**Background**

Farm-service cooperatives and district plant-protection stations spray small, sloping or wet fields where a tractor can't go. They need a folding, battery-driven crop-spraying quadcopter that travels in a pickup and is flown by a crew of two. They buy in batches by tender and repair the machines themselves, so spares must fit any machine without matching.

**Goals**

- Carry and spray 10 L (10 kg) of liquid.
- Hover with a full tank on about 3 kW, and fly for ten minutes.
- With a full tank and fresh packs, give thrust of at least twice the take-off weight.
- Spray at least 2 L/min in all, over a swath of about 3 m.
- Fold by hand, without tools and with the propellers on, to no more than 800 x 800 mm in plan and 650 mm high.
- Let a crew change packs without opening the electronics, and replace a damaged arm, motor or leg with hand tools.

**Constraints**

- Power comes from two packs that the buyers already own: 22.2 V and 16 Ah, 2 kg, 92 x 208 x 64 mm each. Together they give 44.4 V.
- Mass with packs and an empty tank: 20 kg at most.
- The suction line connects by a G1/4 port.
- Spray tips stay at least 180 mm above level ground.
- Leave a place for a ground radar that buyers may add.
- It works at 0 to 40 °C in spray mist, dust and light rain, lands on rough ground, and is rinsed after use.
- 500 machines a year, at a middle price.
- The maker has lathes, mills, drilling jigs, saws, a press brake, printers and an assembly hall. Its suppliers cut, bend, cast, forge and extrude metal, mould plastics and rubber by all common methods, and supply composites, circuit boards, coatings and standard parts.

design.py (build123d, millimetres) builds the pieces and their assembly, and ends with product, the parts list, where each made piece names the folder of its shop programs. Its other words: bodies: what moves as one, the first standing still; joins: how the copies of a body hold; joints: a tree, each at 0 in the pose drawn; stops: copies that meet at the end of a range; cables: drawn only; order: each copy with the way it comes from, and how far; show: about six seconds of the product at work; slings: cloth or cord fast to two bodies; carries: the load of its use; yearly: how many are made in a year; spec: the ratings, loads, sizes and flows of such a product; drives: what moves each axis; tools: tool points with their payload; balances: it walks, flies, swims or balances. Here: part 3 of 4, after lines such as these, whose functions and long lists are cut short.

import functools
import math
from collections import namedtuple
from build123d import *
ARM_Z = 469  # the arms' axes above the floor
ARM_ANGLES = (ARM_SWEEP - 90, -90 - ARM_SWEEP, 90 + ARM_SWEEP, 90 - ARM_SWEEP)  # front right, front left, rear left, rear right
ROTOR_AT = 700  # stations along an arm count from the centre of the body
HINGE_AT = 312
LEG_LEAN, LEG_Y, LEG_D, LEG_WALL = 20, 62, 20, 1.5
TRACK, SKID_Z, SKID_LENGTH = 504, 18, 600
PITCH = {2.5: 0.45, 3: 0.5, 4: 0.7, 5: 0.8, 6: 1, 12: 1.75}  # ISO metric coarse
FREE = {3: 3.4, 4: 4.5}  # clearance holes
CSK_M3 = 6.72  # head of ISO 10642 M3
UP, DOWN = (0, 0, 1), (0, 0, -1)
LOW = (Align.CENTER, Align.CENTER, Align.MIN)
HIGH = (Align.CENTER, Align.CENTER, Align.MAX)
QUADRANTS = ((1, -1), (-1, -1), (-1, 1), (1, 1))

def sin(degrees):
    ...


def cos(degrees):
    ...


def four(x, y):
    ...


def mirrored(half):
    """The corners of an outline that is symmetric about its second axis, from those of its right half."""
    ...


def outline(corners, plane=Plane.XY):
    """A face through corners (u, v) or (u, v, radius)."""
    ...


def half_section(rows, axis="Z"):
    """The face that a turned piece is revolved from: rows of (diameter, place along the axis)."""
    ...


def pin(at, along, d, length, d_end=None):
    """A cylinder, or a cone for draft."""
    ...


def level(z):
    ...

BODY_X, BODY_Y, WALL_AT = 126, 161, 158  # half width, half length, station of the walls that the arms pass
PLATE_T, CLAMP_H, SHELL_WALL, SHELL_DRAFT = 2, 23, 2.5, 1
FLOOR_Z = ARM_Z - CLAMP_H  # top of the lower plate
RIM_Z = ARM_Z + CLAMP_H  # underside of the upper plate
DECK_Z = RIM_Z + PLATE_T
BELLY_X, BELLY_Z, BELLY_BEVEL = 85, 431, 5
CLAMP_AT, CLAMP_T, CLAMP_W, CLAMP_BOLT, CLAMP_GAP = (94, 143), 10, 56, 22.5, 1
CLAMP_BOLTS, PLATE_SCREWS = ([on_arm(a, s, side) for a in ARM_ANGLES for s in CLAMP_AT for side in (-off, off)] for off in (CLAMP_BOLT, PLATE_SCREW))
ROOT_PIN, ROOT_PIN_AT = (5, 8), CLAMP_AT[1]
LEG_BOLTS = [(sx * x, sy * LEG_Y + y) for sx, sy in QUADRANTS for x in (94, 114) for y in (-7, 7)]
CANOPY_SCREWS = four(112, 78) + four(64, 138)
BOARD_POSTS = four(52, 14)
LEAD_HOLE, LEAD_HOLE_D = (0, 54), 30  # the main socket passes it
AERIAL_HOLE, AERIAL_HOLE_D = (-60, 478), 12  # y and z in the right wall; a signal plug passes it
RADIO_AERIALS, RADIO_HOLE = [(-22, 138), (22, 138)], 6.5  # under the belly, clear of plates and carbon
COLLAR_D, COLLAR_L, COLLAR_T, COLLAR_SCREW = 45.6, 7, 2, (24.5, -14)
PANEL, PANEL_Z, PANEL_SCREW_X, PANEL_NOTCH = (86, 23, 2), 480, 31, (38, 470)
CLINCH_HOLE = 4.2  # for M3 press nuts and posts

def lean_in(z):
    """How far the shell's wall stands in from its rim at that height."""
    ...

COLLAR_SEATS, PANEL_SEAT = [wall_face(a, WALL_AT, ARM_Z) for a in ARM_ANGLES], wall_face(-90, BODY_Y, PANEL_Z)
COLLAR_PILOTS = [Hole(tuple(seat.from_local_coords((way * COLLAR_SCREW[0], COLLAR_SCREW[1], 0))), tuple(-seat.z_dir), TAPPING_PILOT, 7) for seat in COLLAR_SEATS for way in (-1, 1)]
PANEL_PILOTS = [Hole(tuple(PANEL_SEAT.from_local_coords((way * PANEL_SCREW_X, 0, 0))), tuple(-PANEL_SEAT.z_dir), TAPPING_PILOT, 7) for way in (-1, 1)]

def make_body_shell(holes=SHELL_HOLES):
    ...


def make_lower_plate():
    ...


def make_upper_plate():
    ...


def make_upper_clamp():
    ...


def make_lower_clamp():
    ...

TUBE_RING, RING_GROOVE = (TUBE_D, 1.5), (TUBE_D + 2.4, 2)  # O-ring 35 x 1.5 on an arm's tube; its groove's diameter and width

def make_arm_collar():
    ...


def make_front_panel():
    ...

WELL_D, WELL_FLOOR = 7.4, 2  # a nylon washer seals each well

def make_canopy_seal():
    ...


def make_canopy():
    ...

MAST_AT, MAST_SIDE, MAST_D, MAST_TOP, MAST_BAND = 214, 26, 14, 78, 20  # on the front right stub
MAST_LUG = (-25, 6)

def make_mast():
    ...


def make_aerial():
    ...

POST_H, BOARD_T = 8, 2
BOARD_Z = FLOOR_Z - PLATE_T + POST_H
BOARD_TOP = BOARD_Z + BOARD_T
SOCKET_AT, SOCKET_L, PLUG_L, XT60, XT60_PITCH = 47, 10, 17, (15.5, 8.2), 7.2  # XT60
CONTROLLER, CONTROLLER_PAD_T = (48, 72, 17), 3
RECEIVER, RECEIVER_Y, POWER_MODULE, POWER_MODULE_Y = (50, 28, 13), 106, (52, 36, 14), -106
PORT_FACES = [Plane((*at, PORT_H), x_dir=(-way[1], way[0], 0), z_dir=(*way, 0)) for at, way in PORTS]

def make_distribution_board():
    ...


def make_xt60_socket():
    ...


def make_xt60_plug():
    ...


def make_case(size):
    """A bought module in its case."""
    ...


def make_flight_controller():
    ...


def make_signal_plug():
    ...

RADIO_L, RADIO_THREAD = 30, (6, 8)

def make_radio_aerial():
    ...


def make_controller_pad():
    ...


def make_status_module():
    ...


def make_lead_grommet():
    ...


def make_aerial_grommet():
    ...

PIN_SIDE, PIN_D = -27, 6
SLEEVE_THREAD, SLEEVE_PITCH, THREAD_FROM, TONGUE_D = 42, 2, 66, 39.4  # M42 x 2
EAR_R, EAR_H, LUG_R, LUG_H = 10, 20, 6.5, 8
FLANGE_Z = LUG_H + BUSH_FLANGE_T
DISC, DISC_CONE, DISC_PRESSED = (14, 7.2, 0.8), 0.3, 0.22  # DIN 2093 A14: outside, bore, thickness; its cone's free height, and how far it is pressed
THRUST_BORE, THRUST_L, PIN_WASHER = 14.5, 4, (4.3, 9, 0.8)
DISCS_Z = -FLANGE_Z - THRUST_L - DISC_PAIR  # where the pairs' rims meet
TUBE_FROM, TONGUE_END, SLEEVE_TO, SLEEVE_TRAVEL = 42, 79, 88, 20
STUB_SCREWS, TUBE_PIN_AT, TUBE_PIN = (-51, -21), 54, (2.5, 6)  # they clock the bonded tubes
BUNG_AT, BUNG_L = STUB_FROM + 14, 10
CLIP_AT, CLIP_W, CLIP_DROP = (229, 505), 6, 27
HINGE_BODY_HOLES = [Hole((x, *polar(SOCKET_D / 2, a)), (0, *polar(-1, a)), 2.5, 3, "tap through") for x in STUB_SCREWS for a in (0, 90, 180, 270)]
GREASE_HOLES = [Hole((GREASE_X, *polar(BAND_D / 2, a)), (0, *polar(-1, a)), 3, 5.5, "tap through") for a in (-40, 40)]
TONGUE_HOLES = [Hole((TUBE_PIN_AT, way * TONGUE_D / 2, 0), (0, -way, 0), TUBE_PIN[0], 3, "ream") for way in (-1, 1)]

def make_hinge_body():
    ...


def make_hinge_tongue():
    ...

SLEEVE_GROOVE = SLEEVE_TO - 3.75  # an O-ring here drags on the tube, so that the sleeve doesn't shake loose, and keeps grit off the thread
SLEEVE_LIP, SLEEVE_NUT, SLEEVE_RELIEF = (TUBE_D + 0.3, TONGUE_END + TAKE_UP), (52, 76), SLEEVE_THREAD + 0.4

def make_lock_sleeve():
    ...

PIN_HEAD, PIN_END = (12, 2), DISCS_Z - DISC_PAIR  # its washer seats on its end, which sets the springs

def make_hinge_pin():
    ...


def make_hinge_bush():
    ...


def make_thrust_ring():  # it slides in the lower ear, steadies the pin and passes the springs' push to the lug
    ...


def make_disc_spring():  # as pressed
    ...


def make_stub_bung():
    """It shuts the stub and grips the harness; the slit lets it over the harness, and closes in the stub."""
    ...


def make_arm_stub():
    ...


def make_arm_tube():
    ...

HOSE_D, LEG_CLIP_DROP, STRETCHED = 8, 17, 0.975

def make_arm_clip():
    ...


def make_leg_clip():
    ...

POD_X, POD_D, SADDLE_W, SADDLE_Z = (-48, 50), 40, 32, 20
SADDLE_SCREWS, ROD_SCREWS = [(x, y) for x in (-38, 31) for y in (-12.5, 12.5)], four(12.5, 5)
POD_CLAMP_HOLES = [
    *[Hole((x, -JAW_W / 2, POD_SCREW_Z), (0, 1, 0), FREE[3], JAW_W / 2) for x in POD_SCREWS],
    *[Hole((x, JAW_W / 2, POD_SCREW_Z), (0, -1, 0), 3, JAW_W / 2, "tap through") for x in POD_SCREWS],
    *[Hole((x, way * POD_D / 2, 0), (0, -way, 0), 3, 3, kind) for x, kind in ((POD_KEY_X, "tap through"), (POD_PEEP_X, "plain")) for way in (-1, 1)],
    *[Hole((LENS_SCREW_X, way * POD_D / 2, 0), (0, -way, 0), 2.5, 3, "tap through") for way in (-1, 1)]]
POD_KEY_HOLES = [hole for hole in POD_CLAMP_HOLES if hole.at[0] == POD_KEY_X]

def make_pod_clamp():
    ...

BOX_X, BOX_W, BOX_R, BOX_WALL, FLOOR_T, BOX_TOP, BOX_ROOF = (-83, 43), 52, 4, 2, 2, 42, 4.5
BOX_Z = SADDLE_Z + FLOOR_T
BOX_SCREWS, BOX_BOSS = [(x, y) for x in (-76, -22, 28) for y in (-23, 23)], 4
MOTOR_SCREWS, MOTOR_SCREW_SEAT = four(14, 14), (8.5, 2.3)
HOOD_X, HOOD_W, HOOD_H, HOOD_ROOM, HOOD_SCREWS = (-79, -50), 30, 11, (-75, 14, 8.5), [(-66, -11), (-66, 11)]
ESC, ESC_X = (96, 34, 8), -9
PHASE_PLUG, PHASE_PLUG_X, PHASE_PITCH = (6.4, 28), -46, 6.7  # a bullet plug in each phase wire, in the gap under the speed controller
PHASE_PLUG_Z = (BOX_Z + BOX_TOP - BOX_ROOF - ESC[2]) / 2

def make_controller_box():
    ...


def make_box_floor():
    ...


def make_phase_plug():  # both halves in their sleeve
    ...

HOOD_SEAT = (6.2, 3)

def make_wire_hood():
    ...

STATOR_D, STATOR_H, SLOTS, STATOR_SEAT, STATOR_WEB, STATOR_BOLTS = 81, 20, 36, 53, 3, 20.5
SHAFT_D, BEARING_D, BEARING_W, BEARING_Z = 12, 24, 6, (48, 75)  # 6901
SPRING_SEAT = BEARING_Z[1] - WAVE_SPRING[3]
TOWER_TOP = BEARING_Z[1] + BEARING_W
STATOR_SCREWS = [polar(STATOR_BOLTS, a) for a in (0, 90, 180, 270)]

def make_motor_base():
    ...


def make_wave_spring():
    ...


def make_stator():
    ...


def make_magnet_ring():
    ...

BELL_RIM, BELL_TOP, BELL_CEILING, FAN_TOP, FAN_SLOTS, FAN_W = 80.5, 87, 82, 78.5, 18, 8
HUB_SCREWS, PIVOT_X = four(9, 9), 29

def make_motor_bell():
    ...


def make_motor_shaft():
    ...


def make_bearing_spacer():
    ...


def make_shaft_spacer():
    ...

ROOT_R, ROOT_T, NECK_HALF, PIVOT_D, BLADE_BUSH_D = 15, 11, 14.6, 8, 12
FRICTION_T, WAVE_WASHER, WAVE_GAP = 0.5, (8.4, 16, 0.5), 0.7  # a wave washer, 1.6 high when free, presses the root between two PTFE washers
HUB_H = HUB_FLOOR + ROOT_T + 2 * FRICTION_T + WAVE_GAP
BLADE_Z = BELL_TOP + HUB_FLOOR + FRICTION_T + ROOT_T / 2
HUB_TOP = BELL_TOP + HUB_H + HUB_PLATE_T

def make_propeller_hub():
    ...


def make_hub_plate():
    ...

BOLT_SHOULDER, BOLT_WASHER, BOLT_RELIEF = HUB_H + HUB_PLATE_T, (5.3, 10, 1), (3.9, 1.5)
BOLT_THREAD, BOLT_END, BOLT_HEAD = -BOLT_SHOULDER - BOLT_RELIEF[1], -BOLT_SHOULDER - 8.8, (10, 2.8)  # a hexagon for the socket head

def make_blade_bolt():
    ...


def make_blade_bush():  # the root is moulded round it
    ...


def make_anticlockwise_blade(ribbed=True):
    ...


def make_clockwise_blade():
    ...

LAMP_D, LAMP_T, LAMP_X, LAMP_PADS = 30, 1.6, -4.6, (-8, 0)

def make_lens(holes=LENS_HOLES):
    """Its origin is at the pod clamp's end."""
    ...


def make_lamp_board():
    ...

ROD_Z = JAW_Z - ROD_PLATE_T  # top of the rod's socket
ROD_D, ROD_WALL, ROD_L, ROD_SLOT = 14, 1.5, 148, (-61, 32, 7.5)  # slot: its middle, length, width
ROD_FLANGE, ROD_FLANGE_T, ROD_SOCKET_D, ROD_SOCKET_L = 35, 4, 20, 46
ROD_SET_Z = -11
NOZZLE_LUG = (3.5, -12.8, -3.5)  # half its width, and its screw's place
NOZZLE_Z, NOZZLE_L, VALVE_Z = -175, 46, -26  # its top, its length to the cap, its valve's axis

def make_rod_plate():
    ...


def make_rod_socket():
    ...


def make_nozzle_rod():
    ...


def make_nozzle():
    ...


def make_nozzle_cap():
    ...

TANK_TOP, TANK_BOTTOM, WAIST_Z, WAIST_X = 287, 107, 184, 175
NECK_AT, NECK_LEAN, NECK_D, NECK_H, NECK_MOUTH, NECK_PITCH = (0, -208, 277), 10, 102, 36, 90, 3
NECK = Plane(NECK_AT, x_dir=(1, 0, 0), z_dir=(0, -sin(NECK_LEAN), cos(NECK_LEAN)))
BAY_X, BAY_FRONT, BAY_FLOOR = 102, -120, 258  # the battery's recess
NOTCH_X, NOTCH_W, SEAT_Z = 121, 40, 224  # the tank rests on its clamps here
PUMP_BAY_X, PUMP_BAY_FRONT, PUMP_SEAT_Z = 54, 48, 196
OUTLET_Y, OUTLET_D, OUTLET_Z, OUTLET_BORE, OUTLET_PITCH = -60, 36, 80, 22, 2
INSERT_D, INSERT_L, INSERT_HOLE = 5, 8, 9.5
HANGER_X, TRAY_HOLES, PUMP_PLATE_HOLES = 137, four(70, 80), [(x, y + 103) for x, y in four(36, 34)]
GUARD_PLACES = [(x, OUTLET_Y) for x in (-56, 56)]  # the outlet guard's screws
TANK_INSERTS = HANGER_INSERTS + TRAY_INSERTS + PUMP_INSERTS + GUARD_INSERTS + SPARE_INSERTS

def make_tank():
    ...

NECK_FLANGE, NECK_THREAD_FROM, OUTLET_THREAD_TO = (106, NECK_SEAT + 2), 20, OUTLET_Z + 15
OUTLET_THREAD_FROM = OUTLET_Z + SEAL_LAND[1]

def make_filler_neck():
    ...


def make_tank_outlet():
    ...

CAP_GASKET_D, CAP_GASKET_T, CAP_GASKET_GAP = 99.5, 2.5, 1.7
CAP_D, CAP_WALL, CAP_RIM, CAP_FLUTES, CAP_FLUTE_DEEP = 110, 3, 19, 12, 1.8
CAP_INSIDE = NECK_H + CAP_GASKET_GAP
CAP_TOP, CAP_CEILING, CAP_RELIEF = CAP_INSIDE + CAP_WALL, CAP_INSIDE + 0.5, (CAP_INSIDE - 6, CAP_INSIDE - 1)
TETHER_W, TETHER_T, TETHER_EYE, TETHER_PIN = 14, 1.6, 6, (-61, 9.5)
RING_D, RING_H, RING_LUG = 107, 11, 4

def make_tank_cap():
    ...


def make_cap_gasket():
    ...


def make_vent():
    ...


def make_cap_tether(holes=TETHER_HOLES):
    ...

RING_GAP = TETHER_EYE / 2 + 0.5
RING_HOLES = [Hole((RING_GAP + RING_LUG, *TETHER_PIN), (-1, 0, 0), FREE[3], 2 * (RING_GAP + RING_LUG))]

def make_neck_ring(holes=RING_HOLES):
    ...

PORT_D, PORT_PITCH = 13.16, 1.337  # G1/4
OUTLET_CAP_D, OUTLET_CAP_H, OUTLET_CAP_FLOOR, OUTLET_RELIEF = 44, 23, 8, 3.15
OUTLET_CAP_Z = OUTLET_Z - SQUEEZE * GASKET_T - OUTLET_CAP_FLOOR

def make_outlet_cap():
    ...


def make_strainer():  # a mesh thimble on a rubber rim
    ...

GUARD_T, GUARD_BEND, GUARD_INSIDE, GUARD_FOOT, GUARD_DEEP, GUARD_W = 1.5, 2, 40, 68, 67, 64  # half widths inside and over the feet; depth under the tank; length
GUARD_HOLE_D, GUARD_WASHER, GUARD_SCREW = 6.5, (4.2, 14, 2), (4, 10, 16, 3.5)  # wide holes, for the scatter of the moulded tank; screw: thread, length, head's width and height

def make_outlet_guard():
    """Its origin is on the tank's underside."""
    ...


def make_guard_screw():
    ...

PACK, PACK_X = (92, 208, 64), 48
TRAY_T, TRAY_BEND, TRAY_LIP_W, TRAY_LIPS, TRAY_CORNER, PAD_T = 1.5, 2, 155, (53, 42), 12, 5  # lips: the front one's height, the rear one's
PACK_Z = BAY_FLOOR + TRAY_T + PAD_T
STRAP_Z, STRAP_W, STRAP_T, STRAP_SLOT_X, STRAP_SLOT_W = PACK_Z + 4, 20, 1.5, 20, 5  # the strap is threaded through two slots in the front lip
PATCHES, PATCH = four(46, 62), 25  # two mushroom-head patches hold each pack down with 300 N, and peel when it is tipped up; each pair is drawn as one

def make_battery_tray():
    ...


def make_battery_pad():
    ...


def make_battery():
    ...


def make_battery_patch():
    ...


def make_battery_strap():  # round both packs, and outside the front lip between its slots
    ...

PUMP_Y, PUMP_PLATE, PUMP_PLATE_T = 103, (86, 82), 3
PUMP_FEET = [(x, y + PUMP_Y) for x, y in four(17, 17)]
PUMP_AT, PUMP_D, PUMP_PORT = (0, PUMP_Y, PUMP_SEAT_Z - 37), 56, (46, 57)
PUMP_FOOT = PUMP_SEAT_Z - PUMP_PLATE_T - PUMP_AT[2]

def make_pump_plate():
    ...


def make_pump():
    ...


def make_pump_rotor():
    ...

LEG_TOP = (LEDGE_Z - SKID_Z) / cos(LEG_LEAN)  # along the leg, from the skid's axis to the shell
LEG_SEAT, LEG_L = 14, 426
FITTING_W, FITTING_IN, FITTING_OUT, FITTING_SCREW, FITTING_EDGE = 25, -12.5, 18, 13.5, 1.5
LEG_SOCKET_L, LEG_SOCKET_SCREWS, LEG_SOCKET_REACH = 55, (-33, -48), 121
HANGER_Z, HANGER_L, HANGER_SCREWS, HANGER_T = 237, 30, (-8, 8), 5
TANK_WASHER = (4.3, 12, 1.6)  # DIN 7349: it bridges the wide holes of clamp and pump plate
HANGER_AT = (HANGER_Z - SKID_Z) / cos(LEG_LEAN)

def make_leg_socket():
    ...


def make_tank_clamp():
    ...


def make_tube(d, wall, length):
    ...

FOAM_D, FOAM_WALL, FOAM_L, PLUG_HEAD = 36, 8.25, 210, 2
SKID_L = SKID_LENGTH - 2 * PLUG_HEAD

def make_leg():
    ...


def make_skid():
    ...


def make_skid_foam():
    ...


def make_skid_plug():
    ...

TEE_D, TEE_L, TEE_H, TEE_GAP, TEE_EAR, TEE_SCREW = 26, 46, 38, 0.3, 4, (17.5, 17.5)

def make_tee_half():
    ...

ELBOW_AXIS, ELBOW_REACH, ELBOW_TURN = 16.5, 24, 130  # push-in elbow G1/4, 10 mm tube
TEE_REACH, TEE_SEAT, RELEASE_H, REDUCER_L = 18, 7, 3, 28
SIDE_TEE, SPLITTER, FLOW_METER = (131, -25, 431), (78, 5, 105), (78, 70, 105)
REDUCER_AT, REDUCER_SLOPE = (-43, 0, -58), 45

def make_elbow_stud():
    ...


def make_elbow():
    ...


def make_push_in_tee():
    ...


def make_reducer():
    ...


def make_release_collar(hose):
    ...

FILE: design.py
def make_hose(d, bore, *way):
    """A hose through points, each with its direction; it is straight where two in a row have the same."""
    with BuildLine() as path:
        for (start, out), (end, into) in zip(way, way[1:]):
            ends = Vector(start), Vector(end)
            Line(*ends) if out == into else Spline(*ends, tangents=[out, into])
    with BuildPart() as hose:
        with BuildSketch(Plane(way[0][0], z_dir=way[0][1])):
            Circle(d / 2)
            Circle(bore / 2, mode=Mode.SUBTRACT)
        sweep(path=path.wire())
    return hose.part


def make_nozzle_hose():
    slope = (cos(REDUCER_SLOPE), 0, -sin(REDUCER_SLOPE))
    straight = [(Vector(REDUCER_AT) + Vector(slope) * along, slope) for along in (2, REDUCER_L / 2 + RELEASE_H + 1)]
    return make_hose(6, 4, *straight, ((-10, 0, -93), (0.6, 0, -0.8)), ((0, 0, -122), DOWN), ((0, 0, NOZZLE_Z - 16), DOWN))


def make_feed_hose(k):
    """From the splitter under the tank, round the tank's waist and up a front leg to that side's tee."""
    s, (x, y, z), mouth = QUADRANTS[k][0], SPLITTER, TEE_REACH + RELEASE_H + 1
    start = [((x + s * reach, y, z), (s, 0, 0)) for reach in (TEE_SEAT, mouth if s > 0 else 2 * x + mouth)]
    rise = [((s * 142, -16, 138), (s * 0.6, -0.55, 0.6)), ((s * 168, -55, 164), (s * 0.4, -0.72, 0.55)), ((s * 181, -87, 198), (0, -0.3, 1)), ((s * 172, -88, 250), (-s * 0.2, 0.15, 1))]
    clip = [(spot(LEG_CLIPS[k], 0, -LEG_CLIP_DROP, along), (-s * sin(LEG_LEAN), 0, cos(LEG_LEAN))) for along in (-8, 8)]
    branch = [((s * SIDE_TEE[0], SIDE_TEE[1], SIDE_TEE[2] - drop), UP) for drop in (mouth, TEE_SEAT)]
    return make_hose(HOSE_D, 5, *start, *rise, *clip, *branch)


def make_right_feed_hose():
    return make_feed_hose(0)


def make_left_feed_hose():
    return make_feed_hose(1)


def make_flow_meter():
    with BuildPart() as meter:
        Cylinder(17, 22)
        add(pin((0, -27, 0), (0, 1, 0), 14, 54))
        add([pin((0, -27, 0), (0, 1, 0), 5, 54), *[pin((0, way * 27, 0), (0, -way, 0), HOSE_D, 12) for way in (-1, 1)]], mode=Mode.SUBTRACT)
    return meter.part


MAIN_PLUG, MAIN_PLUG_AT, LEG_CLIP_AT = (16, 26, 28), 358, 322  # each half's size; how far up the rear left leg it lies


HOLDER_WALL, HOLDER_H, HOLDER_LUG = 2.5, 14, (-16.5, 5)  # the lug's screw and half width
PLUG_X, PLUG_Y = LEG_D / 2 + HOLDER_WALL + MAIN_PLUG[0] / 2, -8  # the middle of the plug's mating face, from the leg's axis


def make_plug_holder():
    (x, _, z), (screw_y, half) = MAIN_PLUG, HOLDER_LUG
    frame = lambda grow, inner: outline([(PLUG_X + u, v, 5 + grow) for u, v in ((-x / 2 - inner, -z / 2 - grow), (x / 2 + grow, -z / 2 - grow), (x / 2 + grow, z / 2 + grow), (-x / 2 - inner, z / 2 + grow))],
                                        Plane.XZ.offset(-PLUG_Y - 3))
    with BuildPart() as holder:
        with BuildSketch():
            Circle(LEG_D / 2 + HOLDER_WALL)
            add(outline(mirrored([(half, screw_y - 4, 2), (half, 0)])))
            add(outline([(0, -4), (PLUG_X, -4), (PLUG_X, 9), (0, 9)]))
        extrude(amount=HOLDER_H / 2, both=True)
        extrude(frame(HOLDER_WALL, HOLDER_WALL - 0.5), -16)
        extrude(frame(0.25, 0), 30, both=True, mode=Mode.SUBTRACT)
        Cylinder(LEG_D / 2, 2 * z, mode=Mode.SUBTRACT)
        with Locations((0, screw_y, 0)):
            Box(2, 20, HOLDER_H, mode=Mode.SUBTRACT)
        add(pin((-half, screw_y, 0), (1, 0, 0), FREE[3], 2 * half), mode=Mode.SUBTRACT)
    return holder.part


# In the leads of pump (M12, 44 V) and flow meter (M8, 5 V): they can't be crossed. Each pair is drawn as one
COUPLINGS, COUPLING_D, COUPLING_L = ((-88, 204, 196), (-74, 212, 196)), (15, 10), (50, 40)
# Each pack ends in its own plug and balance plug, behind the packs; two sockets join them in series
PACK_PLUG_X, PACK_PLUG_Y, PACK_PLUG_Z, CONTACT = 28, 176, 298, 6  # the mating face; each contact lies so far off the middle
BALANCE_PLUG, BALANCE_AT = (23, 8, 6), (70, 132, 308)


def make_coupling(k):
    with BuildPart() as coupling:
        Cylinder(COUPLING_D[k] / 2, COUPLING_L[k])
        chamfer(coupling.edges().filter_by(GeomType.CIRCLE), 1.5)
    return coupling.part


def make_balance_plug():
    with BuildPart() as plug:
        Box(*BALANCE_PLUG)
    return plug.part


def make_main_plug(nose):
    x, y, z = MAIN_PLUG
    with BuildPart() as plug:
        extrude(outline([(u, v, 5) for u, v in four(x / 2, z / 2)], Plane.XZ), -y if nose else y)
        extrude(outline([(u, v, 3) for u, v in four(x / 2 - 2, z / 2 - 2)], Plane.XZ), 10, mode=Mode.ADD if nose else Mode.SUBTRACT)
    return plug.part


# ---------------------------------------------------------------- standard parts
def make_ring(bore, outside, length):
    return make_tube(outside, (outside - bore) / 2, length)


def make_screw(kind, d, length):
    """Its origin is under the head, its shank points down."""
    head, high, key = {"ISO4762": {3: (5.5, 3, 2.5), 4: (7, 4, 3)}, "ISO7380": {2.5: (4.7, 1.4, 1.5), 3: (5.7, 1.65, 2), 4: (7.6, 2.2, 2.5), 5: (9.5, 2.75, 3)}, "ISO10642": {3: (CSK_M3, 0, 2)},
                       "ISO4026": {3: (3, 0, 1.5)}, "TAPPING": {2.2: (4.2, 1.8, 1.6), 2.9: (5.6, 2.4, 2)}}[kind][d]
    top = {"ISO4762": [(d, 0), (head, 0), (head, 0.9 * high), (0.9 * head, high)], "ISO10642": [(d, (d - head) / 2), (head, 0)], "ISO4026": [(d, 0)]}.get(
        kind, [(d, 0), (head, 0), (head, 0.2 * high), (0.8 * head, 0.7 * high), (0.52 * head, high)])
    with BuildPart() as screw:
        revolve(half_section([(0, -length), (0.77 * d, -length), (d, 0.12 * d - length), *top, (0, high)]), Axis.Z)
        with BuildSketch(level(high)):
            RegularPolygon(key / 2, 6, major_radius=False)
        extrude(amount=-0.36 * d, mode=Mode.SUBTRACT)
    return screw.part


def make_dowel(d, length):
    with BuildPart() as dowel:
        Cylinder(d / 2, length, align=LOW)
        chamfer(dowel.edges().filter_by(GeomType.CIRCLE), d / 10)
    return dowel.part


def make_nut(d, flats, high, collar=0):
    """With a collar it is a lock nut."""
    with BuildPart() as nut:
        with BuildSketch():
            RegularPolygon(flats / 2, 6, major_radius=False)
        extrude(amount=high)
        Cylinder(0.45 * flats, high + collar, align=LOW)
        Cylinder(d / 2, high + collar, align=LOW, mode=Mode.SUBTRACT)
    return nut.part


def make_o_ring(bore, cord):
    with BuildPart() as ring:
        Torus((bore + cord) / 2, cord / 2)
    return ring.part


def make_clinch_nut():
    with BuildPart() as nut:
        revolve(half_section([(3, -0.9), (CLINCH_HOLE, -0.9), (CLINCH_HOLE, 0), (6.3, 0), (6.3, 1.5), (3, 1.5)]), Axis.Z)
    return nut.part


def make_insert():
    with BuildPart() as insert:
        Cylinder(INSERT_D / 2, INSERT_L, align=HIGH)
        Cylinder(2, INSERT_L, align=HIGH, mode=Mode.SUBTRACT)
    return insert.part


# ---------------------------------------------------------------- places
def seat(at, along=DOWN):
    """Where a screw's head bears, and the way that its shank points."""
    return Location(Plane(at, z_dir=-Vector(along)))


def spot(place, *point):
    return [round(v, 3) for v in (place * Pos(*point)).position]


def heading(place, *way):
    return [round(v, 6) for v in ((place * Pos(*way)).position - place.position).normalized()]


WORLD = Location()
ARMS = [Rot(0, 0, angle) * Pos(0, 0, ARM_Z) for angle in ARM_ANGLES]
HINGES = [arm * Pos(HINGE_AT, 0, 0) for arm in ARMS]
PODS = [arm * Pos(ROTOR_AT, 0, 0) for arm in ARMS]
HUBS = [pod * Rot(0, 0, 90) for pod in PODS]
BLADES = [[hub * Rot(0, 0, turn) * Pos(PIVOT_X, 0, BLADE_Z) for turn in (0, 180)] for hub in HUBS]
LEGS = [Pos(sx * TRACK / 2, sy * LEG_Y, SKID_Z) * Rot(0, 0, 90 - 90 * sx) * Rot(0, -LEG_LEAN, 0) for sx, sy in QUADRANTS]
SKIDS = [Pos(x, 0, SKID_Z) for x in (TRACK / 2, -TRACK / 2)]
SKID_ENDS = [skid * Rot(90 * way, 0, 0) for skid in SKIDS for way in (1, -1)]
LEG_CLIPS = [leg * Pos(0, 0, LEG_CLIP_AT) * Rot(0, 0, turn) for leg, turn in zip(LEGS, (90, 90, -90))]
HOLDER = LEGS[2] * Pos(0, 0, MAIN_PLUG_AT)
MAIN = HOLDER * Pos(PLUG_X, PLUG_Y, 0) * Rot(0, 0, 180)
FILLER = NECK.location
ELBOW = Pos(0, OUTLET_Y, OUTLET_CAP_Z) * Rot(0, 0, ELBOW_TURN) * Rot(180, 0, 0)
TEES = [Pos(SIDE_TEE) * Rot(0, 0, 90), Pos(-SIDE_TEE[0], *SIDE_TEE[1:]) * Rot(0, 0, 90), Pos(SPLITTER) * Rot(90, 0, 0)]
TEE_MOUTHS = [seat((TEE_REACH, 0, 0), (-1, 0, 0)), seat((-TEE_REACH, 0, 0), (1, 0, 0)), seat((0, 0, -TEE_REACH), UP)]
REDUCERS = [pod * Pos(REDUCER_AT) * Rot(0, 90 + REDUCER_SLOPE, 0) for pod in PODS]
XT60_PLACES = [Rot(0, 0, angle) * Pos(SOCKET_AT, 0, BOARD_TOP) for angle in ARM_ANGLES]
ON_ARM = Plane.YZ.location  # a piece drawn round z, put round the arm
MAST = ARMS[0] * Pos(MAST_AT, 0, 0)
CONTROLLER_Z = BOARD_TOP + CONTROLLER_PAD_T
PORT_PLACES = [Pos(0, 0, CONTROLLER_Z) * face.location for face in PORT_FACES]
PACK_PLUGS = [Pos(x, PACK_PLUG_Y, PACK_PLUG_Z) * Rot(0, 90, 180) for x in (PACK_PLUG_X, -PACK_PLUG_X)]
INNER_RING, OUTER_RING = 15.84, 16.4  # 6901
BUTTON = "ISO7380"

if __name__ == "__main__":
    screw = functools.cache(make_screw)
    lower_clamp, upper_clamp = make_lower_clamp(), make_upper_clamp()
    collar, stub, arm_tube, arm_clip, leg_clip = make_arm_collar(), make_arm_stub(), make_arm_tube(), make_arm_clip(), make_leg_clip()
    hinge_body, tongue, sleeve, hinge_pin, bush = make_hinge_body(), make_hinge_tongue(), make_lock_sleeve(), make_hinge_pin(), make_hinge_bush()
    pod_clamp, box, box_floor, hood, lens, lamp_board = make_pod_clamp(), make_controller_box(), make_box_floor(), make_wire_hood(), make_lens(), make_lamp_board()
    base, stator, magnet_ring, bell, shaft = make_motor_base(), make_stator(), make_magnet_ring(), make_motor_bell(), make_motor_shaft()
    hub, hub_plate, blade_bolt, anticlockwise, clockwise = make_propeller_hub(), make_hub_plate(), make_blade_bolt(), make_anticlockwise_blade(), make_clockwise_blade()
    rod_plate, rod_socket, rod, nozzle, nozzle_cap, reducer = make_rod_plate(), make_rod_socket(), make_nozzle_rod(), make_nozzle(), make_nozzle_cap(), make_reducer()
    leg_socket, hanger, leg, skid, foam, skid_plug, tee_half = make_leg_socket(), make_tank_clamp(), make_leg(), make_skid(), make_skid_foam(), make_skid_plug(), make_tee_half()
    esc, battery, push_in_tee, xt60_socket, xt60_plug = make_case(ESC), make_battery(), make_push_in_tee(), make_xt60_socket(), make_xt60_plug()
    insert, nut, canopy_nut, post = make_insert(), make_nut(3, 5.5, 2.4, 1.6), make_clinch_nut(), make_ring(3, CLINCH_HOLE, POST_H)
    inner_ring, outer_ring = make_ring(SHAFT_D, INNER_RING, BEARING_W), make_ring(OUTER_RING, BEARING_D, BEARING_W)
    spacer, bearing_spacer, tube_pin, root_pin, canopy_washer = make_shaft_spacer(), make_bearing_spacer(), make_dowel(*TUBE_PIN), make_dowel(*ROOT_PIN), make_ring(3.2, 7, 0.5)
    shaft_washer, pin_washer, tank_washer, friction_washer = make_ring(5.3, 15, 1.2), make_ring(*PIN_WASHER), make_ring(*TANK_WASHER), make_ring(PIVOT_D + 0.2, 26, FRICTION_T)
    blade_bush, wave_washer, bolt_washer, blade_nut, wave_spring = make_blade_bush(), make_ring(*WAVE_WASHER), make_ring(*BOLT_WASHER), make_nut(5, 8, 4.7, 1.5), make_wave_spring()
    thrust_ring, disc, bung, tube_ring = make_thrust_ring(), make_disc_spring(), make_stub_bung(), make_o_ring(*TUBE_RING)
    signal_plug, radio_aerial, aerial_nut, patch, balance_plug = make_signal_plug(), make_radio_aerial(), make_nut(6, 10, 3), make_battery_patch(), make_balance_plug()
    socket_half, plug_half = make_main_plug(False), make_main_plug(True)
    release, small_release, nozzle_hose = make_release_collar(HOSE_D), make_release_collar(6), make_nozzle_hose()
    phase_plug, guard_washer, guard_screw = make_phase_plug(), make_ring(*GUARD_WASHER), make_guard_screw()
    assembly = Compound(children=[
        WORLD * make_body_shell(),  # Body shell
        Pos(0, 0, FLOOR_Z - PLATE_T) * make_lower_plate(),  # Lower plate
        Pos(0, 0, RIM_Z) * make_upper_plate(),  # Upper plate
        Pos(0, 0, DECK_Z) * make_canopy_seal(),  # Canopy seal
        WORLD * make_canopy(),  # Canopy
        *[Pos(x, y, DECK_Z + WELL_FLOOR) * canopy_washer for x, y in CANOPY_SCREWS],  # Canopy washer
        *[seat((x, y, DECK_Z + WELL_FLOOR + 0.5)) * screw(BUTTON, 3, 6) for x, y in CANOPY_SCREWS],  # Canopy screw
        *[seat((x, y, RIM_Z), UP) * canopy_nut for x, y in CANOPY_SCREWS],  # Canopy nut
        *[seat((x, y, FLOOR_Z - PLATE_T), UP) * screw(BUTTON, 4, 10) for x, y in CLAMP_BOLTS],  # Clamp screw
        *[seat((x, y, RIM_Z)) * screw("ISO4762", 4, 35) for x, y in CLAMP_BOLTS],  # Clamp bolt
        *[seat((x, y, DECK_Z)) * screw(BUTTON, 4, 8) for x, y in PLATE_SCREWS],  # Plate screw
        *[arm * seat((ROOT_PIN_AT, 0, way * CLAMP_H), (0, 0, way)) * root_pin for arm in ARMS for way in (-1, 1)],  # Root pin
        *[arm * Pos(s, 0, 0) * Rot(180, 0, 0) * lower_clamp for arm in ARMS for s in CLAMP_AT],  # Lower clamp
        *[arm * Pos(s, 0, 0) * upper_clamp for arm in ARMS for s in CLAMP_AT],  # Upper clamp
        *[face.location * collar for face in COLLAR_SEATS],  # Arm collar

        *[arm * Pos(WALL_AT - lean_in(ARM_Z) + COLLAR_T / 2, 0, 0) * ON_ARM * tube_ring for arm in ARMS],  # Collar seal
        *[seat(Vector(h.at) - Vector(h.along) * COLLAR_T, h.along) * screw("TAPPING", 2.2, 6.5) for h in COLLAR_PILOTS],  # Collar screw
        PANEL_SEAT.location * make_front_panel(),  # Front panel
        *[seat(Vector(h.at) - Vector(h.along) * (PANEL[2] - 0.8), h.along) * screw("TAPPING", 2.2, 6.5) for h in PANEL_PILOTS],  # Panel screw
        PANEL_SEAT.location * make_status_module(),  # Status module
        Pos(*LEAD_HOLE, BELLY_Z) * make_lead_grommet(),  # Lead grommet
        seat((BODY_X - lean_in(AERIAL_HOLE[1]), *AERIAL_HOLE), (1, 0, 0)) * make_aerial_grommet(),  # Aerial grommet
        *[Pos(x, y, BELLY_Z) * radio_aerial for x, y in RADIO_AERIALS],  # Radio aerial
        *[Pos(x, y, BELLY_Z + SHELL_WALL) * aerial_nut for x, y in RADIO_AERIALS],  # Aerial nut
        *[Pos(x, y, FLOOR_Z - PLATE_T) * post for x, y in BOARD_POSTS],  # Board post
        Pos(0, 0, BOARD_Z) * make_distribution_board(),  # Distribution board
        *[seat((x, y, BOARD_TOP)) * screw(BUTTON, 3, 6) for x, y in BOARD_POSTS],  # Board screw
        *[place * xt60_socket for place in XT60_PLACES],  # Motor socket
        *[place * Pos(SOCKET_L, 0, 0) * xt60_plug for place in XT60_PLACES],  # Motor plug
        Pos(0, 0, BOARD_TOP) * make_controller_pad(),  # Controller pad
        Pos(0, 0, CONTROLLER_Z) * make_flight_controller(),  # Flight controller
        *[place * signal_plug for place in PORT_PLACES],  # Signal plug
        Pos(0, RECEIVER_Y, FLOOR_Z) * make_case(RECEIVER),  # Receiver
        Pos(0, POWER_MODULE_Y, FLOOR_Z) * make_case(POWER_MODULE),  # Power module
        MAST * make_mast(),  # Mast
        *[MAST * seat((x, *MAST_LUG)) * screw("ISO4762", 3, 18) for x in (-5, 5)],  # Mast screw
        *[MAST * seat((x, MAST_LUG[0], -MAST_LUG[1]), UP) * nut for x in (-5, 5)],  # Mast nut
        MAST * Pos(0, MAST_SIDE, MAST_TOP) * make_aerial(),  # Satellite aerial
        *[hinge * stub for hinge in HINGES],  # Arm stub
        *[arm * Pos(BUNG_AT, 0, 0) * ON_ARM * bung for arm in ARMS],  # Stub bung
        *[hinge * hinge_body for hinge in HINGES],  # Hinge body
        *[hinge * seat(h.at, h.along) * screw(BUTTON, 2.5, 5) for hinge in HINGES for h in HINGE_BODY_HOLES],  # Stub screw
        *[hinge * seat(h.at, h.along) * screw(BUTTON, 3, 4) for hinge in HINGES for h in GREASE_HOLES],  # Grease plug
        *[hinge * Pos(0, PIN_SIDE, 0) * hinge_pin for hinge in HINGES],  # Hinge pin
        *[hinge * Pos(0, PIN_SIDE, -FLANGE_Z) * thrust_ring for hinge in HINGES],  # Thrust ring
        *[hinge * seat((0, PIN_SIDE, DISCS_Z + way * i * DISC[2]), (0, 0, -way)) * disc for hinge in HINGES for way, i in ((1, 1), (1, 0), (-1, 0), (-1, 1))],  # Disc spring
        *[hinge * seat((0, PIN_SIDE, PIN_END), UP) * pin_washer for hinge in HINGES],  # Pin washer
        *[hinge * seat((0, PIN_SIDE, PIN_END - PIN_WASHER[2]), UP) * screw(BUTTON, 4, 8) for hinge in HINGES],  # Pin screw
        *[hinge * tongue for hinge in HINGES],  # Hinge tongue
        *[hinge * seat((0, PIN_SIDE, way * LUG_H), (0, 0, -way)) * bush for hinge in HINGES for way in (1, -1)],  # Hinge bush
        *[hinge * seat(Vector(h.at) + Vector(h.along) * (TUBE_PIN[1] + 0.1), h.along) * tube_pin for hinge in HINGES for h in TONGUE_HOLES],  # Tube pin
        *[hinge * sleeve for hinge in HINGES],  # Lock sleeve
        *[hinge * Pos(SLEEVE_GROOVE + RING_GROOVE[1] / 2, 0, 0) * ON_ARM * tube_ring for hinge in HINGES],  # Sleeve ring
        *[hinge * arm_tube for hinge in HINGES],  # Arm tube
        *[arm * Pos(s, 0, 0) * ON_ARM * arm_clip for arm in ARMS for s in CLIP_AT],  # Arm clip
        *[pod * pod_clamp for pod in PODS],  # Pod clamp
        *[pod * seat(h.at, h.along) * screw("ISO4762", 3, 16) for pod in PODS for h in POD_CLAMP_HOLES[:3]],  # Pod screw
        *[pod * seat(h.at, h.along) * screw("ISO4026", 3, 4) for pod in PODS for h in POD_KEY_HOLES],  # Pod set screw
        *[pod * Pos(0, 0, SADDLE_Z) * box_floor for pod in PODS],  # Box floor
        *[pod * seat((x, y, BOX_Z)) * screw(BUTTON, 3, 8) for pod in PODS for x, y in SADDLE_SCREWS],  # Saddle screw
        *[pod * box for pod in PODS],  # Controller box
        *[pod * seat((x, y, SADDLE_Z), UP) * screw(BUTTON, 3, 8) for pod in PODS for x, y in BOX_SCREWS],  # Box screw
        *[pod * Pos(ESC_X, 0, BOX_TOP - BOX_ROOF) * Rot(180, 0, 0) * esc for pod in PODS],  # Speed controller
        *[pod * Pos(PHASE_PLUG_X, side * PHASE_PITCH, PHASE_PLUG_Z) * phase_plug for pod in PODS for side in (-1, 0, 1)],  # Phase plug
        *[pod * Pos(0, 0, BOX_TOP) * hood for pod in PODS],  # Wire hood
        *[pod * seat((x, y, BOX_TOP + HOOD_H - HOOD_SEAT[1])) * screw("ISO4762", 3, 12) for pod in PODS for x, y in HOOD_SCREWS],  # Hood screw
        *[pod * base for pod in PODS],  # Motor base
        *[pod * seat((x, y, BOX_TOP - BOX_ROOF + MOTOR_SCREW_SEAT[1]), UP) * screw(BUTTON, 4, 10) for pod in PODS for x, y in MOTOR_SCREWS],  # Motor screw
        *[pod * stator for pod in PODS],  # Stator
        *[pod * seat((x, y, STATOR_SEAT + STATOR_WEB)) * screw(BUTTON, 3, 8) for pod in PODS for x, y in STATOR_SCREWS],  # Stator screw
        *[pod * Pos(0, 0, z) * outer_ring for pod in PODS for z in BEARING_Z],  # Bearing outer ring
        *[pod * Pos(0, 0, z) * inner_ring for pod in PODS for z in BEARING_Z],  # Bearing inner ring
        *[pod * Pos(0, 0, BEARING_Z[0] + BEARING_W) * bearing_spacer for pod in PODS],  # Bearing spacer
        *[pod * Pos(0, 0, SPRING_SEAT) * wave_spring for pod in PODS],  # Bearing spring
        *[pod * shaft for pod in PODS],  # Motor shaft
        *[pod * Pos(0, 0, TOWER_TOP) * spacer for pod in PODS],  # Shaft spacer
        *[pod * seat((0, 0, BEARING_Z[0]), UP) * shaft_washer for pod in PODS],  # Shaft washer
        *[pod * seat((0, 0, BEARING_Z[0] - 1.2), UP) * screw(BUTTON, 5, 10) for pod in PODS],  # Shaft screw
        *[pod * bell for pod in PODS],  # Motor bell
        *[pod * magnet_ring for pod in PODS],  # Magnet ring
        *[place * Pos(0, 0, BELL_TOP) * hub for place in HUBS],  # Propeller hub
        *[place * Pos(0, 0, BELL_TOP + HUB_H) * hub_plate for place in HUBS],  # Hub plate
        *[place * seat((x, y, HUB_TOP)) * screw("ISO10642", 3, 25) for place in HUBS for x, y in HUB_SCREWS],  # Hub screw
        *[place * Pos(0, 0, HUB_TOP - BLADE_Z) * blade_bolt for pair in BLADES for place in pair],  # Blade bolt
        *[place * seat((0, 0, BELL_TOP - BLADE_Z), UP) * bolt_washer for pair in BLADES for place in pair],  # Blade washer
        *[place * seat((0, 0, BELL_TOP - BLADE_Z - BOLT_WASHER[2]), UP) * blade_nut for pair in BLADES for place in pair],  # Blade nut
        *[place * Pos(0, 0, ROOT_T / 2 + FRICTION_T + (WAVE_GAP - WAVE_WASHER[2]) / 2) * wave_washer for pair in BLADES for place in pair],  # Wave washer
        *[place * blade_bush for pair in BLADES for place in pair],  # Blade bush
        *[place * Pos(0, 0, z) * friction_washer for pair in BLADES for place in pair for z in (-ROOT_T / 2 - FRICTION_T, ROOT_T / 2)],  # Friction washer
        *[place * clockwise for pair in BLADES[0::2] for place in pair],  # Clockwise blade
        *[place * anticlockwise for pair in BLADES[1::2] for place in pair],  # Anticlockwise blade
        *[pod * Pos(POD_X[1], 0, 0) * lens for pod in PODS],  # Lens
        *[pod * seat(h.at, h.along) * screw(BUTTON, 2.5, 5) for pod in PODS for h in POD_CLAMP_HOLES[-2:]],  # Lens screw
        *[pod * Pos(POD_X[1] + LAMP_X, 0, 0) * ON_ARM * lamp_board for pod in PODS],  # Lamp board
        *[pod * Pos(0, 0, ROD_Z) * rod_plate for pod in PODS],  # Rod plate
        *[pod * Pos(0, 0, ROD_Z) * rod_socket for pod in PODS],  # Rod socket
        *[pod * seat((x, y, ROD_Z - ROD_FLANGE_T), UP) * screw("ISO4762", 3, 14) for pod in PODS for x, y in ROD_SCREWS],  # Rod screw
        *[pod * seat((0, -ROD_D / 2 - 4, ROD_Z + ROD_SET_Z), (0, 1, 0)) * screw("ISO4026", 3, 4) for pod in PODS],  # Rod set screw
        *[pod * Pos(0, 0, ROD_Z) * rod for pod in PODS],  # Nozzle rod
        *[pod * Pos(0, 0, NOZZLE_Z) * nozzle for pod in PODS],  # Nozzle body
        *[pod * Pos(0, 0, NOZZLE_Z - NOZZLE_L) * nozzle_cap for pod in PODS],  # Nozzle cap
        *[pod * Pos(0, 0, NOZZLE_Z) * seat((-NOZZLE_LUG[0], *NOZZLE_LUG[1:]), (1, 0, 0)) * screw("ISO4762", 3, 12) for pod in PODS],  # Nozzle screw
        *[pod * Pos(0, 0, NOZZLE_Z) * seat(NOZZLE_LUG, (-1, 0, 0)) * nut for pod in PODS],  # Nozzle nut
        *[place * reducer for place in REDUCERS],  # Reducer
        *[place * Pos(0, 0, REDUCER_L / 2) * small_release for place in REDUCERS],  # Small reducer collar
        *[place * seat((0, 0, -REDUCER_L / 2), UP) * release for place in REDUCERS],  # Reducer collar
        *[pod * nozzle_hose for pod in PODS],  # Nozzle hose
        *[place * Pos(0, 0, LEG_TOP) * leg_socket for place in LEGS],  # Leg socket
        *[seat((x, y, FLOOR_Z)) * screw(BUTTON, 4, 12) for x, y in LEG_BOLTS],  # Leg bolt
        *[place * seat((FITTING_SCREW, -FITTING_W / 2, LEG_TOP + z), (0, 1, 0)) * screw("ISO4762", 3, 20) for place in LEGS for z in LEG_SOCKET_SCREWS],  # Socket screw
        *[place * Pos(0, 0, LEG_TOP - LEG_SEAT - LEG_L) * leg for place in LEGS],  # Leg
        *[place * leg_clip for place in LEG_CLIPS],  # Leg clip
        *[place * Pos(0, 0, HANGER_AT) * hanger for place in LEGS],  # Tank clamp
        *[place * seat((FITTING_SCREW, -FITTING_W / 2, HANGER_AT + z), (0, 1, 0)) * screw("ISO4762", 3, 20) for place in LEGS for z in HANGER_SCREWS],  # Tank clamp screw
        *[seat((x, y, SEAT_Z - HANGER_T), UP) * tank_washer for x, y in four(HANGER_X, LEG_Y)],  # Tank washer
        *[seat((x, y, SEAT_Z - HANGER_T - TANK_WASHER[2]), UP) * screw("ISO4762", 4, 14) for x, y in four(HANGER_X, LEG_Y)],  # Tank screw
        *[place * Rot(0, 0, turn) * tee_half for place in LEGS for turn in (180, 0)],  # Tee half
        *[place * Rot(0, 0, turn) * seat((TEE_EAR, *TEE_SCREW), (-1, 0, 0)) * screw("TAPPING", 2.9, 13) for place in LEGS for turn in (180, 0)],  # Tee screw
        *[place * Pos(0, 0, -SKID_L / 2) * skid for place in SKID_ENDS[0::2]],  # Skid
        *[place * Pos(0, 0, SKID_LENGTH / 2 - FOAM_L) * foam for place in SKID_ENDS],  # Skid foam
        *[place * Pos(0, 0, SKID_L / 2) * skid_plug for place in SKID_ENDS],  # Skid plug
        WORLD * make_tank(),  # Tank
        FILLER * make_filler_neck(),  # Filler neck
        Pos(0, OUTLET_Y, 0) * make_tank_outlet(),  # Tank outlet
        *[seat(at, along) * insert for at, along in TANK_INSERTS],  # Tank insert
        FILLER * make_tank_cap(),  # Tank cap
        FILLER * Pos(0, 0, (NECK_H + CAP_INSIDE - CAP_GASKET_T) / 2) * make_cap_gasket(),  # Cap gasket
        FILLER * make_vent(),  # Cap vent
        FILLER * make_cap_tether(),  # Cap tether
        FILLER * make_neck_ring(),  # Neck ring
        FILLER * seat(RING_HOLES[0].at, (-1, 0, 0)) * screw("ISO4762", 3, 20),  # Ring screw
        FILLER * seat((-RING_GAP - RING_LUG, *TETHER_PIN), (1, 0, 0)) * nut,  # Ring nut
        Pos(0, OUTLET_Y, OUTLET_CAP_Z) * make_outlet_cap(),  # Outlet cap
        Pos(0, OUTLET_Y, OUTLET_CAP_Z + OUTLET_CAP_FLOOR) * make_strainer(),  # Strainer
        ELBOW * make_elbow_stud(),  # Elbow stud
        ELBOW * make_elbow(),  # Outlet elbow
        Pos(0, OUTLET_Y, TANK_BOTTOM) * make_outlet_guard(),  # Outlet guard
        *[seat((x, y, TANK_BOTTOM - GUARD_T), UP) * guard_washer for x, y in GUARD_PLACES],  # Guard washer
        *[seat((x, y, TANK_BOTTOM - GUARD_T - GUARD_WASHER[2]), UP) * guard_screw for x, y in GUARD_PLACES],  # Guard screw
        Pos(0, PUMP_Y, PUMP_SEAT_Z - PUMP_PLATE_T) * make_pump_plate(),  # Pump plate
        *[seat((x, y, PUMP_SEAT_Z - PUMP_PLATE_T), UP) * tank_washer for x, y in PUMP_PLATE_HOLES],  # Pump plate washer
        *[seat((x, y, PUMP_SEAT_Z - PUMP_PLATE_T - TANK_WASHER[2]), UP) * screw(BUTTON, 4, 12) for x, y in PUMP_PLATE_HOLES],  # Pump plate screw
        Pos(PUMP_AT) * make_pump(),  # Pump
        Pos(PUMP_AT) * make_pump_rotor(),  # Pump rotor
        *[seat((x, y, PUMP_SEAT_Z)) * screw("ISO10642", 3, 8) for x, y in PUMP_FEET],  # Pump screw
        Pos(FLOW_METER) * make_flow_meter(),  # Flow meter
        *[place * push_in_tee for place in TEES],  # Hose tee
        *[place * mouth * release for place in TEES for mouth in TEE_MOUTHS],  # Tee collar
        WORLD * make_right_feed_hose(),  # Right feed hose
        WORLD * make_left_feed_hose(),  # Left feed hose
        Pos(0, 0, BAY_FLOOR) * make_battery_tray(),  # Battery tray
        *[seat((x, y, BAY_FLOOR + TRAY_T)) * screw(BUTTON, 4, 8) for x, y in TRAY_HOLES],  # Tray screw
        Pos(0, 0, BAY_FLOOR + TRAY_T) * make_battery_pad(),  # Battery pad
        *[Pos(x, y, BAY_FLOOR + TRAY_T) * patch for x, y in PATCHES],  # Battery patch
        *[Pos(x, 0, PACK_Z) * battery for x in (PACK_X, -PACK_X)],  # Battery
        Pos(0, 0, STRAP_Z) * make_battery_strap(),  # Battery strap
        HOLDER * make_plug_holder(),  # Plug holder
        HOLDER * seat((-HOLDER_LUG[1], HOLDER_LUG[0], 0), (1, 0, 0)) * screw("ISO4762", 3, 16),  # Holder screw
        HOLDER * seat((HOLDER_LUG[1], HOLDER_LUG[0], 0), (-1, 0, 0)) * nut,  # Holder nut
        Pos(COUPLINGS[0]) * make_coupling(0),  # Lead coupling
        Pos(COUPLINGS[1]) * make_coupling(1),  # Meter coupling
        MAIN * socket_half,  # Main socket
        MAIN * plug_half,  # Main plug
        *[place * socket_half for place in PACK_PLUGS],  # Pack socket
        *[place * plug_half for place in PACK_PLUGS],  # Pack plug
        *[Pos(way * BALANCE_AT[0], *BALANCE_AT[1:]) * balance_plug for way in (1, -1)],  # Balance plug
    ])


# ---------------------------------------------------------------- product
BLACK, SILVER, NYLON, RUBBER, CARBON, BLUE = "#1c1c1f anodised", "aluminium", "#222326 plastic", "black rubber", "#2a2b2e plastic", "#1f47d6 plastic"
RED_WIRE, BLACK_WIRE, HOSE, NATURAL = "#c0181c plastic", "black rubber", "#e4e2da plastic", "#eeeeea plastic"
AL, STEEL, PA, EPDM = "aluminium 6061-T6", "alloy steel 42CrMo4", "PA6-GF30", "rubber EPDM"


def made(name, material, finish, **more):
    return {name: {"folder": name.lower().replace(" ", "_"), "material": material, "finish": finish, **more}}


def bought(name, sold_as, finish=None, material=None, grams=None, **more):
    return {name: {key: value for key, value in {"bought": sold_as, "finish": finish, "material": material, "grams": grams, **more}.items() if value is not None}}


def thread(male, d, pitch, start, end):
    return {"male": male, "d": d, "pitch": pitch, "from": list(start), "to": list(end)}


def standard(sold_as, *names, finish=None):
    return {key: value for name in names for key, value in bought(name, sold_as, finish).items()}


MOTOR = "frameless outrunner motor 8120, 100 KV, 36 slots, 42 magnets, 44 V 80 A"
PUMP = "brushless motor 44 V 60 W with driver and diaphragm pump head, 5 L/min, 10 bar"
NOZZLE = "flat-fan nozzle 110-015 with anti-drip valve and quarter-turn cap"
ELBOW_NAME, TEE_NAME, REDUCER_NAME = "push-in elbow G1/4, 10 mm tube, swivelling, 10 bar", "push-in tee, 8 mm tube, 10 bar", "push-in reducer, 8 to 6 mm tube, 10 bar"
MAIN_PLUG_NAME = "anti-spark connector pair QS8, 100 V 110 A, 300 A peak"
THICK_WASHER = ("thick washer DIN 7349 M4, 4.3 x 12 x 1.6, stainless", "stainless steel", "stainless steel")

# Medium threadlocker, which is no piece here, secures the screws that are threaded into metal, but not the guard's thumb screws: they must turn by hand, and their rubber washers keep them tight
# The screws of lenses and canopy go in dry, and are bought with a nylon locking patch
PIECES = {
    **made("Body shell", PA, NYLON), **made("Lower plate", AL, BLACK), **made("Upper plate", AL, BLACK), **made("Canopy seal", EPDM, RUBBER), **made("Canopy", "ASA", "#f0343c plastic"),
    **made("Lower clamp", AL, BLACK), **made("Upper clamp", AL, BLACK), **made("Arm collar", PA, NYLON), **made("Front panel", PA, NYLON), **made("Distribution board", "FR4", "black plastic"),
    **made("Controller pad", "foam", "dark grey foam"), **made("Mast", "PA12", NYLON), **made("Plug holder", "PA12", NYLON),
    **made("Hinge body", AL, BLACK), **made("Hinge tongue", AL, BLACK, threads=[thread(True, SLEEVE_THREAD, SLEEVE_PITCH, (THREAD_FROM, 0, 0), (TONGUE_END, 0, 0))]),
    **made("Lock sleeve", AL, BLACK, threads=[thread(False, SLEEVE_THREAD, SLEEVE_PITCH, (SLEEVE_NUT[0], 0, 0), (SLEEVE_NUT[1], 0, 0))]),
    **made("Hinge pin", STEEL, "zinc steel"), **made("Hinge bush", "brass C360", "brass"), **made("Thrust ring", "stainless steel 303", "stainless steel"),
    **made("Stub bung", EPDM, RUBBER), **made("Arm clip", EPDM, RUBBER), **made("Leg clip", EPDM, RUBBER),
    **made("Pod clamp", AL, SILVER), **made("Box floor", AL, SILVER), **made("Controller box", AL, SILVER), **made("Wire hood", AL, SILVER),
    **made("Motor base", AL, SILVER), **made("Motor bell", AL, SILVER), **made("Motor shaft", "stainless steel 303", "stainless steel"),
    **made("Bearing spacer", AL, SILVER), **made("Shaft spacer", "stainless steel 303", "stainless steel"),
    **made("Propeller hub", AL, SILVER), **made("Hub plate", AL, SILVER), **made("Blade bolt", STEEL, "zinc steel", threads=[thread(True, 5, PITCH[5], (0, 0, BOLT_END), (0, 0, BOLT_THREAD))]),
    **made("Clockwise blade", PA, "#70757f plastic"), **made("Anticlockwise blade", PA, "#70757f plastic"),
    **made("Blade bush", "phosphor bronze", "bronze"),
    **made("Lens", "PC", "clear"), **made("Lamp board", "FR4", "white plastic"), **made("Rod plate", AL, SILVER), **made("Rod socket", AL, BLACK), **made("Nozzle rod", AL, BLACK),
    **made("Leg socket", AL, BLACK), **made("Tank clamp", AL, BLACK), **made("Leg", AL, BLACK), **made("Skid", AL, BLACK), **made("Tee half", PA, NYLON), **made("Skid foam", "foam", "#3c3d40 foam"),
    **made("Tank", "HDPE", NATURAL), **made("Filler neck", "HDPE", NATURAL, threads=[thread(True, NECK_D, NECK_PITCH, (0, 0, NECK_THREAD_FROM), (0, 0, NECK_H))]),
    **made("Tank outlet", "HDPE", NATURAL, threads=[thread(True, OUTLET_D, OUTLET_PITCH, (0, 0, OUTLET_THREAD_FROM), (0, 0, OUTLET_THREAD_TO))]),
    **made("Tank cap", "PP", NYLON, threads=[thread(False, NECK_D, NECK_PITCH, (0, 0, CAP_RIM), (0, 0, CAP_RELIEF[0]))]),
    **made("Cap gasket", "foam", "black foam"), **made("Cap tether", "PP", NYLON, flexible=True), **made("Neck ring", "PP", NYLON),
    **made("Outlet cap", "acetal (POM)", NYLON, threads=[thread(False, OUTLET_D, OUTLET_PITCH, (0, 0, OUTLET_CAP_FLOOR + OUTLET_RELIEF), (0, 0, OUTLET_CAP_H))]),
    **made("Pump plate", AL, SILVER), **made("Battery tray", "aluminium 5052-H32", BLACK), **made("Outlet guard", "aluminium 5052-H32", BLACK), **made("Battery pad", "foam", "black foam"),
    **bought("Arm stub", "carbon fibre tube 35 x 30, glass ply at its ends, cut and drilled, 211 long", CARBON, "carbon fibre", 83),
    **bought("Arm tube", "carbon fibre tube 35 x 32, glass ply at its ends, cut and drilled, 380 long", CARBON, "carbon fibre", 92),
    **bought("Stator", MOTOR, "copper", "steel", 320), **bought("Magnet ring", MOTOR, "black paint", "steel", 180),
    **bought("Speed controller", "field-oriented speed controller, potted, 12S 80 A, 120 A peak, with 12 V lamp outlet", "black plastic", "epoxy", 70),
    **bought("Phase plug", "bullet plug pair 4 mm, 40 A, 70 A peak, in a greased silicone sleeve that grips both wires, with a strip of silicone adhesive tape", RUBBER, "silicone rubber", 3),
    **standard("BEARING 6901", "Bearing outer ring", "Bearing inner ring"),
    **bought("Shaft washer", "large washer M5, 5.3 x 15 x 1.2, DIN 9021, stainless", "stainless steel", "stainless steel"),
    **bought("Tank washer", *THICK_WASHER), **bought("Pump plate washer", *THICK_WASHER),
    **bought("Friction washer", "PTFE washer 8.2 x 26 x 0.5", "white plastic", "PTFE"),
    **bought("Bearing spring", "wave spring washer for bearing 6901, 23.6 x 19.8 x 0.3, 30 N", "bright steel", "spring steel", 0.3, flexible=True),
    **bought("Disc spring", "disc spring DIN 2093 A, 14 x 7.2 x 0.8, 797 N, stainless", "stainless steel", "stainless spring steel 301", 0.7),
    **bought("Nozzle body", NOZZLE, NYLON, "PP", 30), **bought("Nozzle cap", NOZZLE, "#0f9a56 plastic", "acetal", 8),
    **bought("Reducer", REDUCER_NAME, NYLON, "PBT", 5), **bought("Reducer collar", REDUCER_NAME, BLUE, "acetal"), **bought("Small reducer collar", REDUCER_NAME, BLUE, "acetal"),
    **bought("Nozzle hose", "polyurethane hose 6 x 4", HOSE, "TPU", tube=6), **bought("Right feed hose", "polyurethane hose 8 x 5, 440 long", HOSE, "TPU", tube=HOSE_D),
    **bought("Left feed hose", "polyurethane hose 8 x 5, 600 long", HOSE, "TPU", tube=HOSE_D),
    **bought("Hose tee", TEE_NAME, NYLON, "PBT", 9), **bought("Tee collar", TEE_NAME, BLUE, "acetal"),
    **bought("Elbow stud", ELBOW_NAME, "brass", "brass", 12, threads=[thread(True, PORT_D, PORT_PITCH, (0, 0, 0), (0, 0, -7))]), **bought("Outlet elbow", ELBOW_NAME, NYLON, "PBT", 10),
    **bought("Guard washer", "rubber washer M4, 4.2 x 14 x 2", RUBBER, "rubber EPDM"),
    **bought("Guard screw", "knurled thumb screw DIN 653 M4x10, stainless", "stainless steel", "stainless steel", threads=[thread(True, GUARD_SCREW[0], PITCH[4], (0, 0, -GUARD_SCREW[1]), (0, 0, 0))]),
    **bought("Strainer", "thimble strainer, 50 mesh, with rubber rim 33", RUBBER, "rubber EPDM", 5),
    **bought("Cap vent", "snap-in breather valve 8, head 28", NYLON, "PP", 3),
    **bought("Pump", PUMP, NYLON, "PA6-GF30", 270, threads=[thread(False, 3, PITCH[3], (x, y - PUMP_Y, PUMP_FOOT), (x, y - PUMP_Y, PUMP_FOOT - 7)) for x, y in PUMP_FEET]),
    **bought("Pump rotor", PUMP, "steel", "steel", 70),
    **bought("Flow meter", "turbine flow meter, 5 V, 0.3 to 6 L/min, 8 mm push-in", "white plastic", "acetal", 30),
    **bought("Battery", "lithium polymer pack 6S 22.2 V 16 Ah 15C, with 250 A fuse link, protection board and thermistor, power lead and balance lead", "#1d6fd8 plastic", "PVC", 2000),
    **bought("Battery strap", "hook-and-loop strap 20 x 900, silicone-faced, with buckle", "black fabric", "fabric", 15),
    **bought("Main socket", MAIN_PLUG_NAME, NYLON, "PA6", 18), **bought("Main plug", MAIN_PLUG_NAME, NYLON, "PA6", 18),
    **bought("Pack socket", MAIN_PLUG_NAME, NYLON, "PA6", 18), **bought("Pack plug", MAIN_PLUG_NAME, NYLON, "PA6", 18),
    **bought("Balance plug", "keyed plug JST XH, 9 pins, for six cells and the thermistor", "white plastic", "PA6", 1),
    **bought("Battery patch", "self-adhesive mushroom-head fastener of polyamide, 25 x 25, mated pair, 150 N", "black plastic", "PA6", 2),
    **bought("Lead coupling", "in-line connector pair M12, 4 pins, keyed, IP67, 60 V 4 A", NYLON, "PA6", 20),
    **bought("Meter coupling", "in-line connector pair M8, 3 pins, keyed, IP67, 30 V 3 A", NYLON, "PA6", 10),
    **bought("Signal plug", "keyed, latching plug JST GH, 50 V 1 A a pin", "white plastic", "PBT", 0.3),
    **bought("Radio aerial", "stub aerial 2.4 GHz, 30 long, with M6 bulkhead stud and coaxial lead, IP67", NYLON, "ABS", 5, threads=[thread(True, RADIO_THREAD[0], PITCH[6], (0, 0, 0), (0, 0, RADIO_THREAD[1]))]),
    **bought("Motor socket", "XT60PW-F board socket, 60 A, 100 A peak", "#f0b428 plastic", "PA6", 4), **bought("Motor plug", "XT60H-M plug, 60 A, 100 A peak", "#f0b428 plastic", "PA6", 4),
    **bought("Flight controller", "agricultural flight controller with gyroscopes, accelerometers and barometer, 5 V 3 W", "#18181a paint", "aluminium", 87),
    **bought("Receiver", "radio receiver and data link, 2.4 GHz, two aerial sockets, 5 V", "black plastic", "ABS", 20),
    **bought("Power module", "power module, 12S to 5 V 3 A, fused, with voltage sensing", "black plastic", "ABS", 41),
    **bought("Status module", "status lamp module with sealed USB-C port, 5 V", "black plastic", "ABS", 8),
    **bought("Satellite aerial", "satellite receiver with patch aerial and compass, 5 V", "#3a3b3e plastic", "ABS", 18),
    **bought("Lead grommet", "split cable entry grommet 30 for four leads, 2.5 mm panel", RUBBER, "rubber"), **bought("Aerial grommet", "split rubber grommet 12 x 3.5, 2.5 mm panel", RUBBER, "rubber"),
    **standard("ORING 35x1.5", "Collar seal", "Sleeve ring"),
    **bought("Skid plug", "ribbed rubber plug for round tube 20 x 1.5", RUBBER, "rubber EPDM", 2),
    **standard("ISO7380 M2.5x5", "Stub screw", finish="stainless steel"), **standard("ISO7380 M3x4", "Grease plug", finish="brass"), **standard("ISO7380 M2.5x5", "Lens screw", finish="blackened steel"),
    **standard("ISO7380 M3x6", "Canopy screw", "Board screw"), **standard("ISO7380 M3x8", "Saddle screw", "Box screw", "Stator screw"),
    **standard("ISO7380 M4x8", "Tray screw", "Pin screw", "Plate screw"), **standard("ISO7380 M4x10", "Motor screw", "Clamp screw"), **standard("ISO7380 M4x12", "Leg bolt", "Pump plate screw"), **standard("ISO7380 M5x10", "Shaft screw"),

    **standard("ISO4762 M3x12", "Hood screw", "Nozzle screw"), **standard("ISO4762 M3x14", "Rod screw", finish="blackened steel"), **standard("ISO4762 M3x16", "Pod screw", "Holder screw", finish="blackened steel"),
    **standard("ISO4762 M3x18", "Mast screw"), **standard("ISO4762 M3x20", "Socket screw", "Tank clamp screw", "Ring screw"),
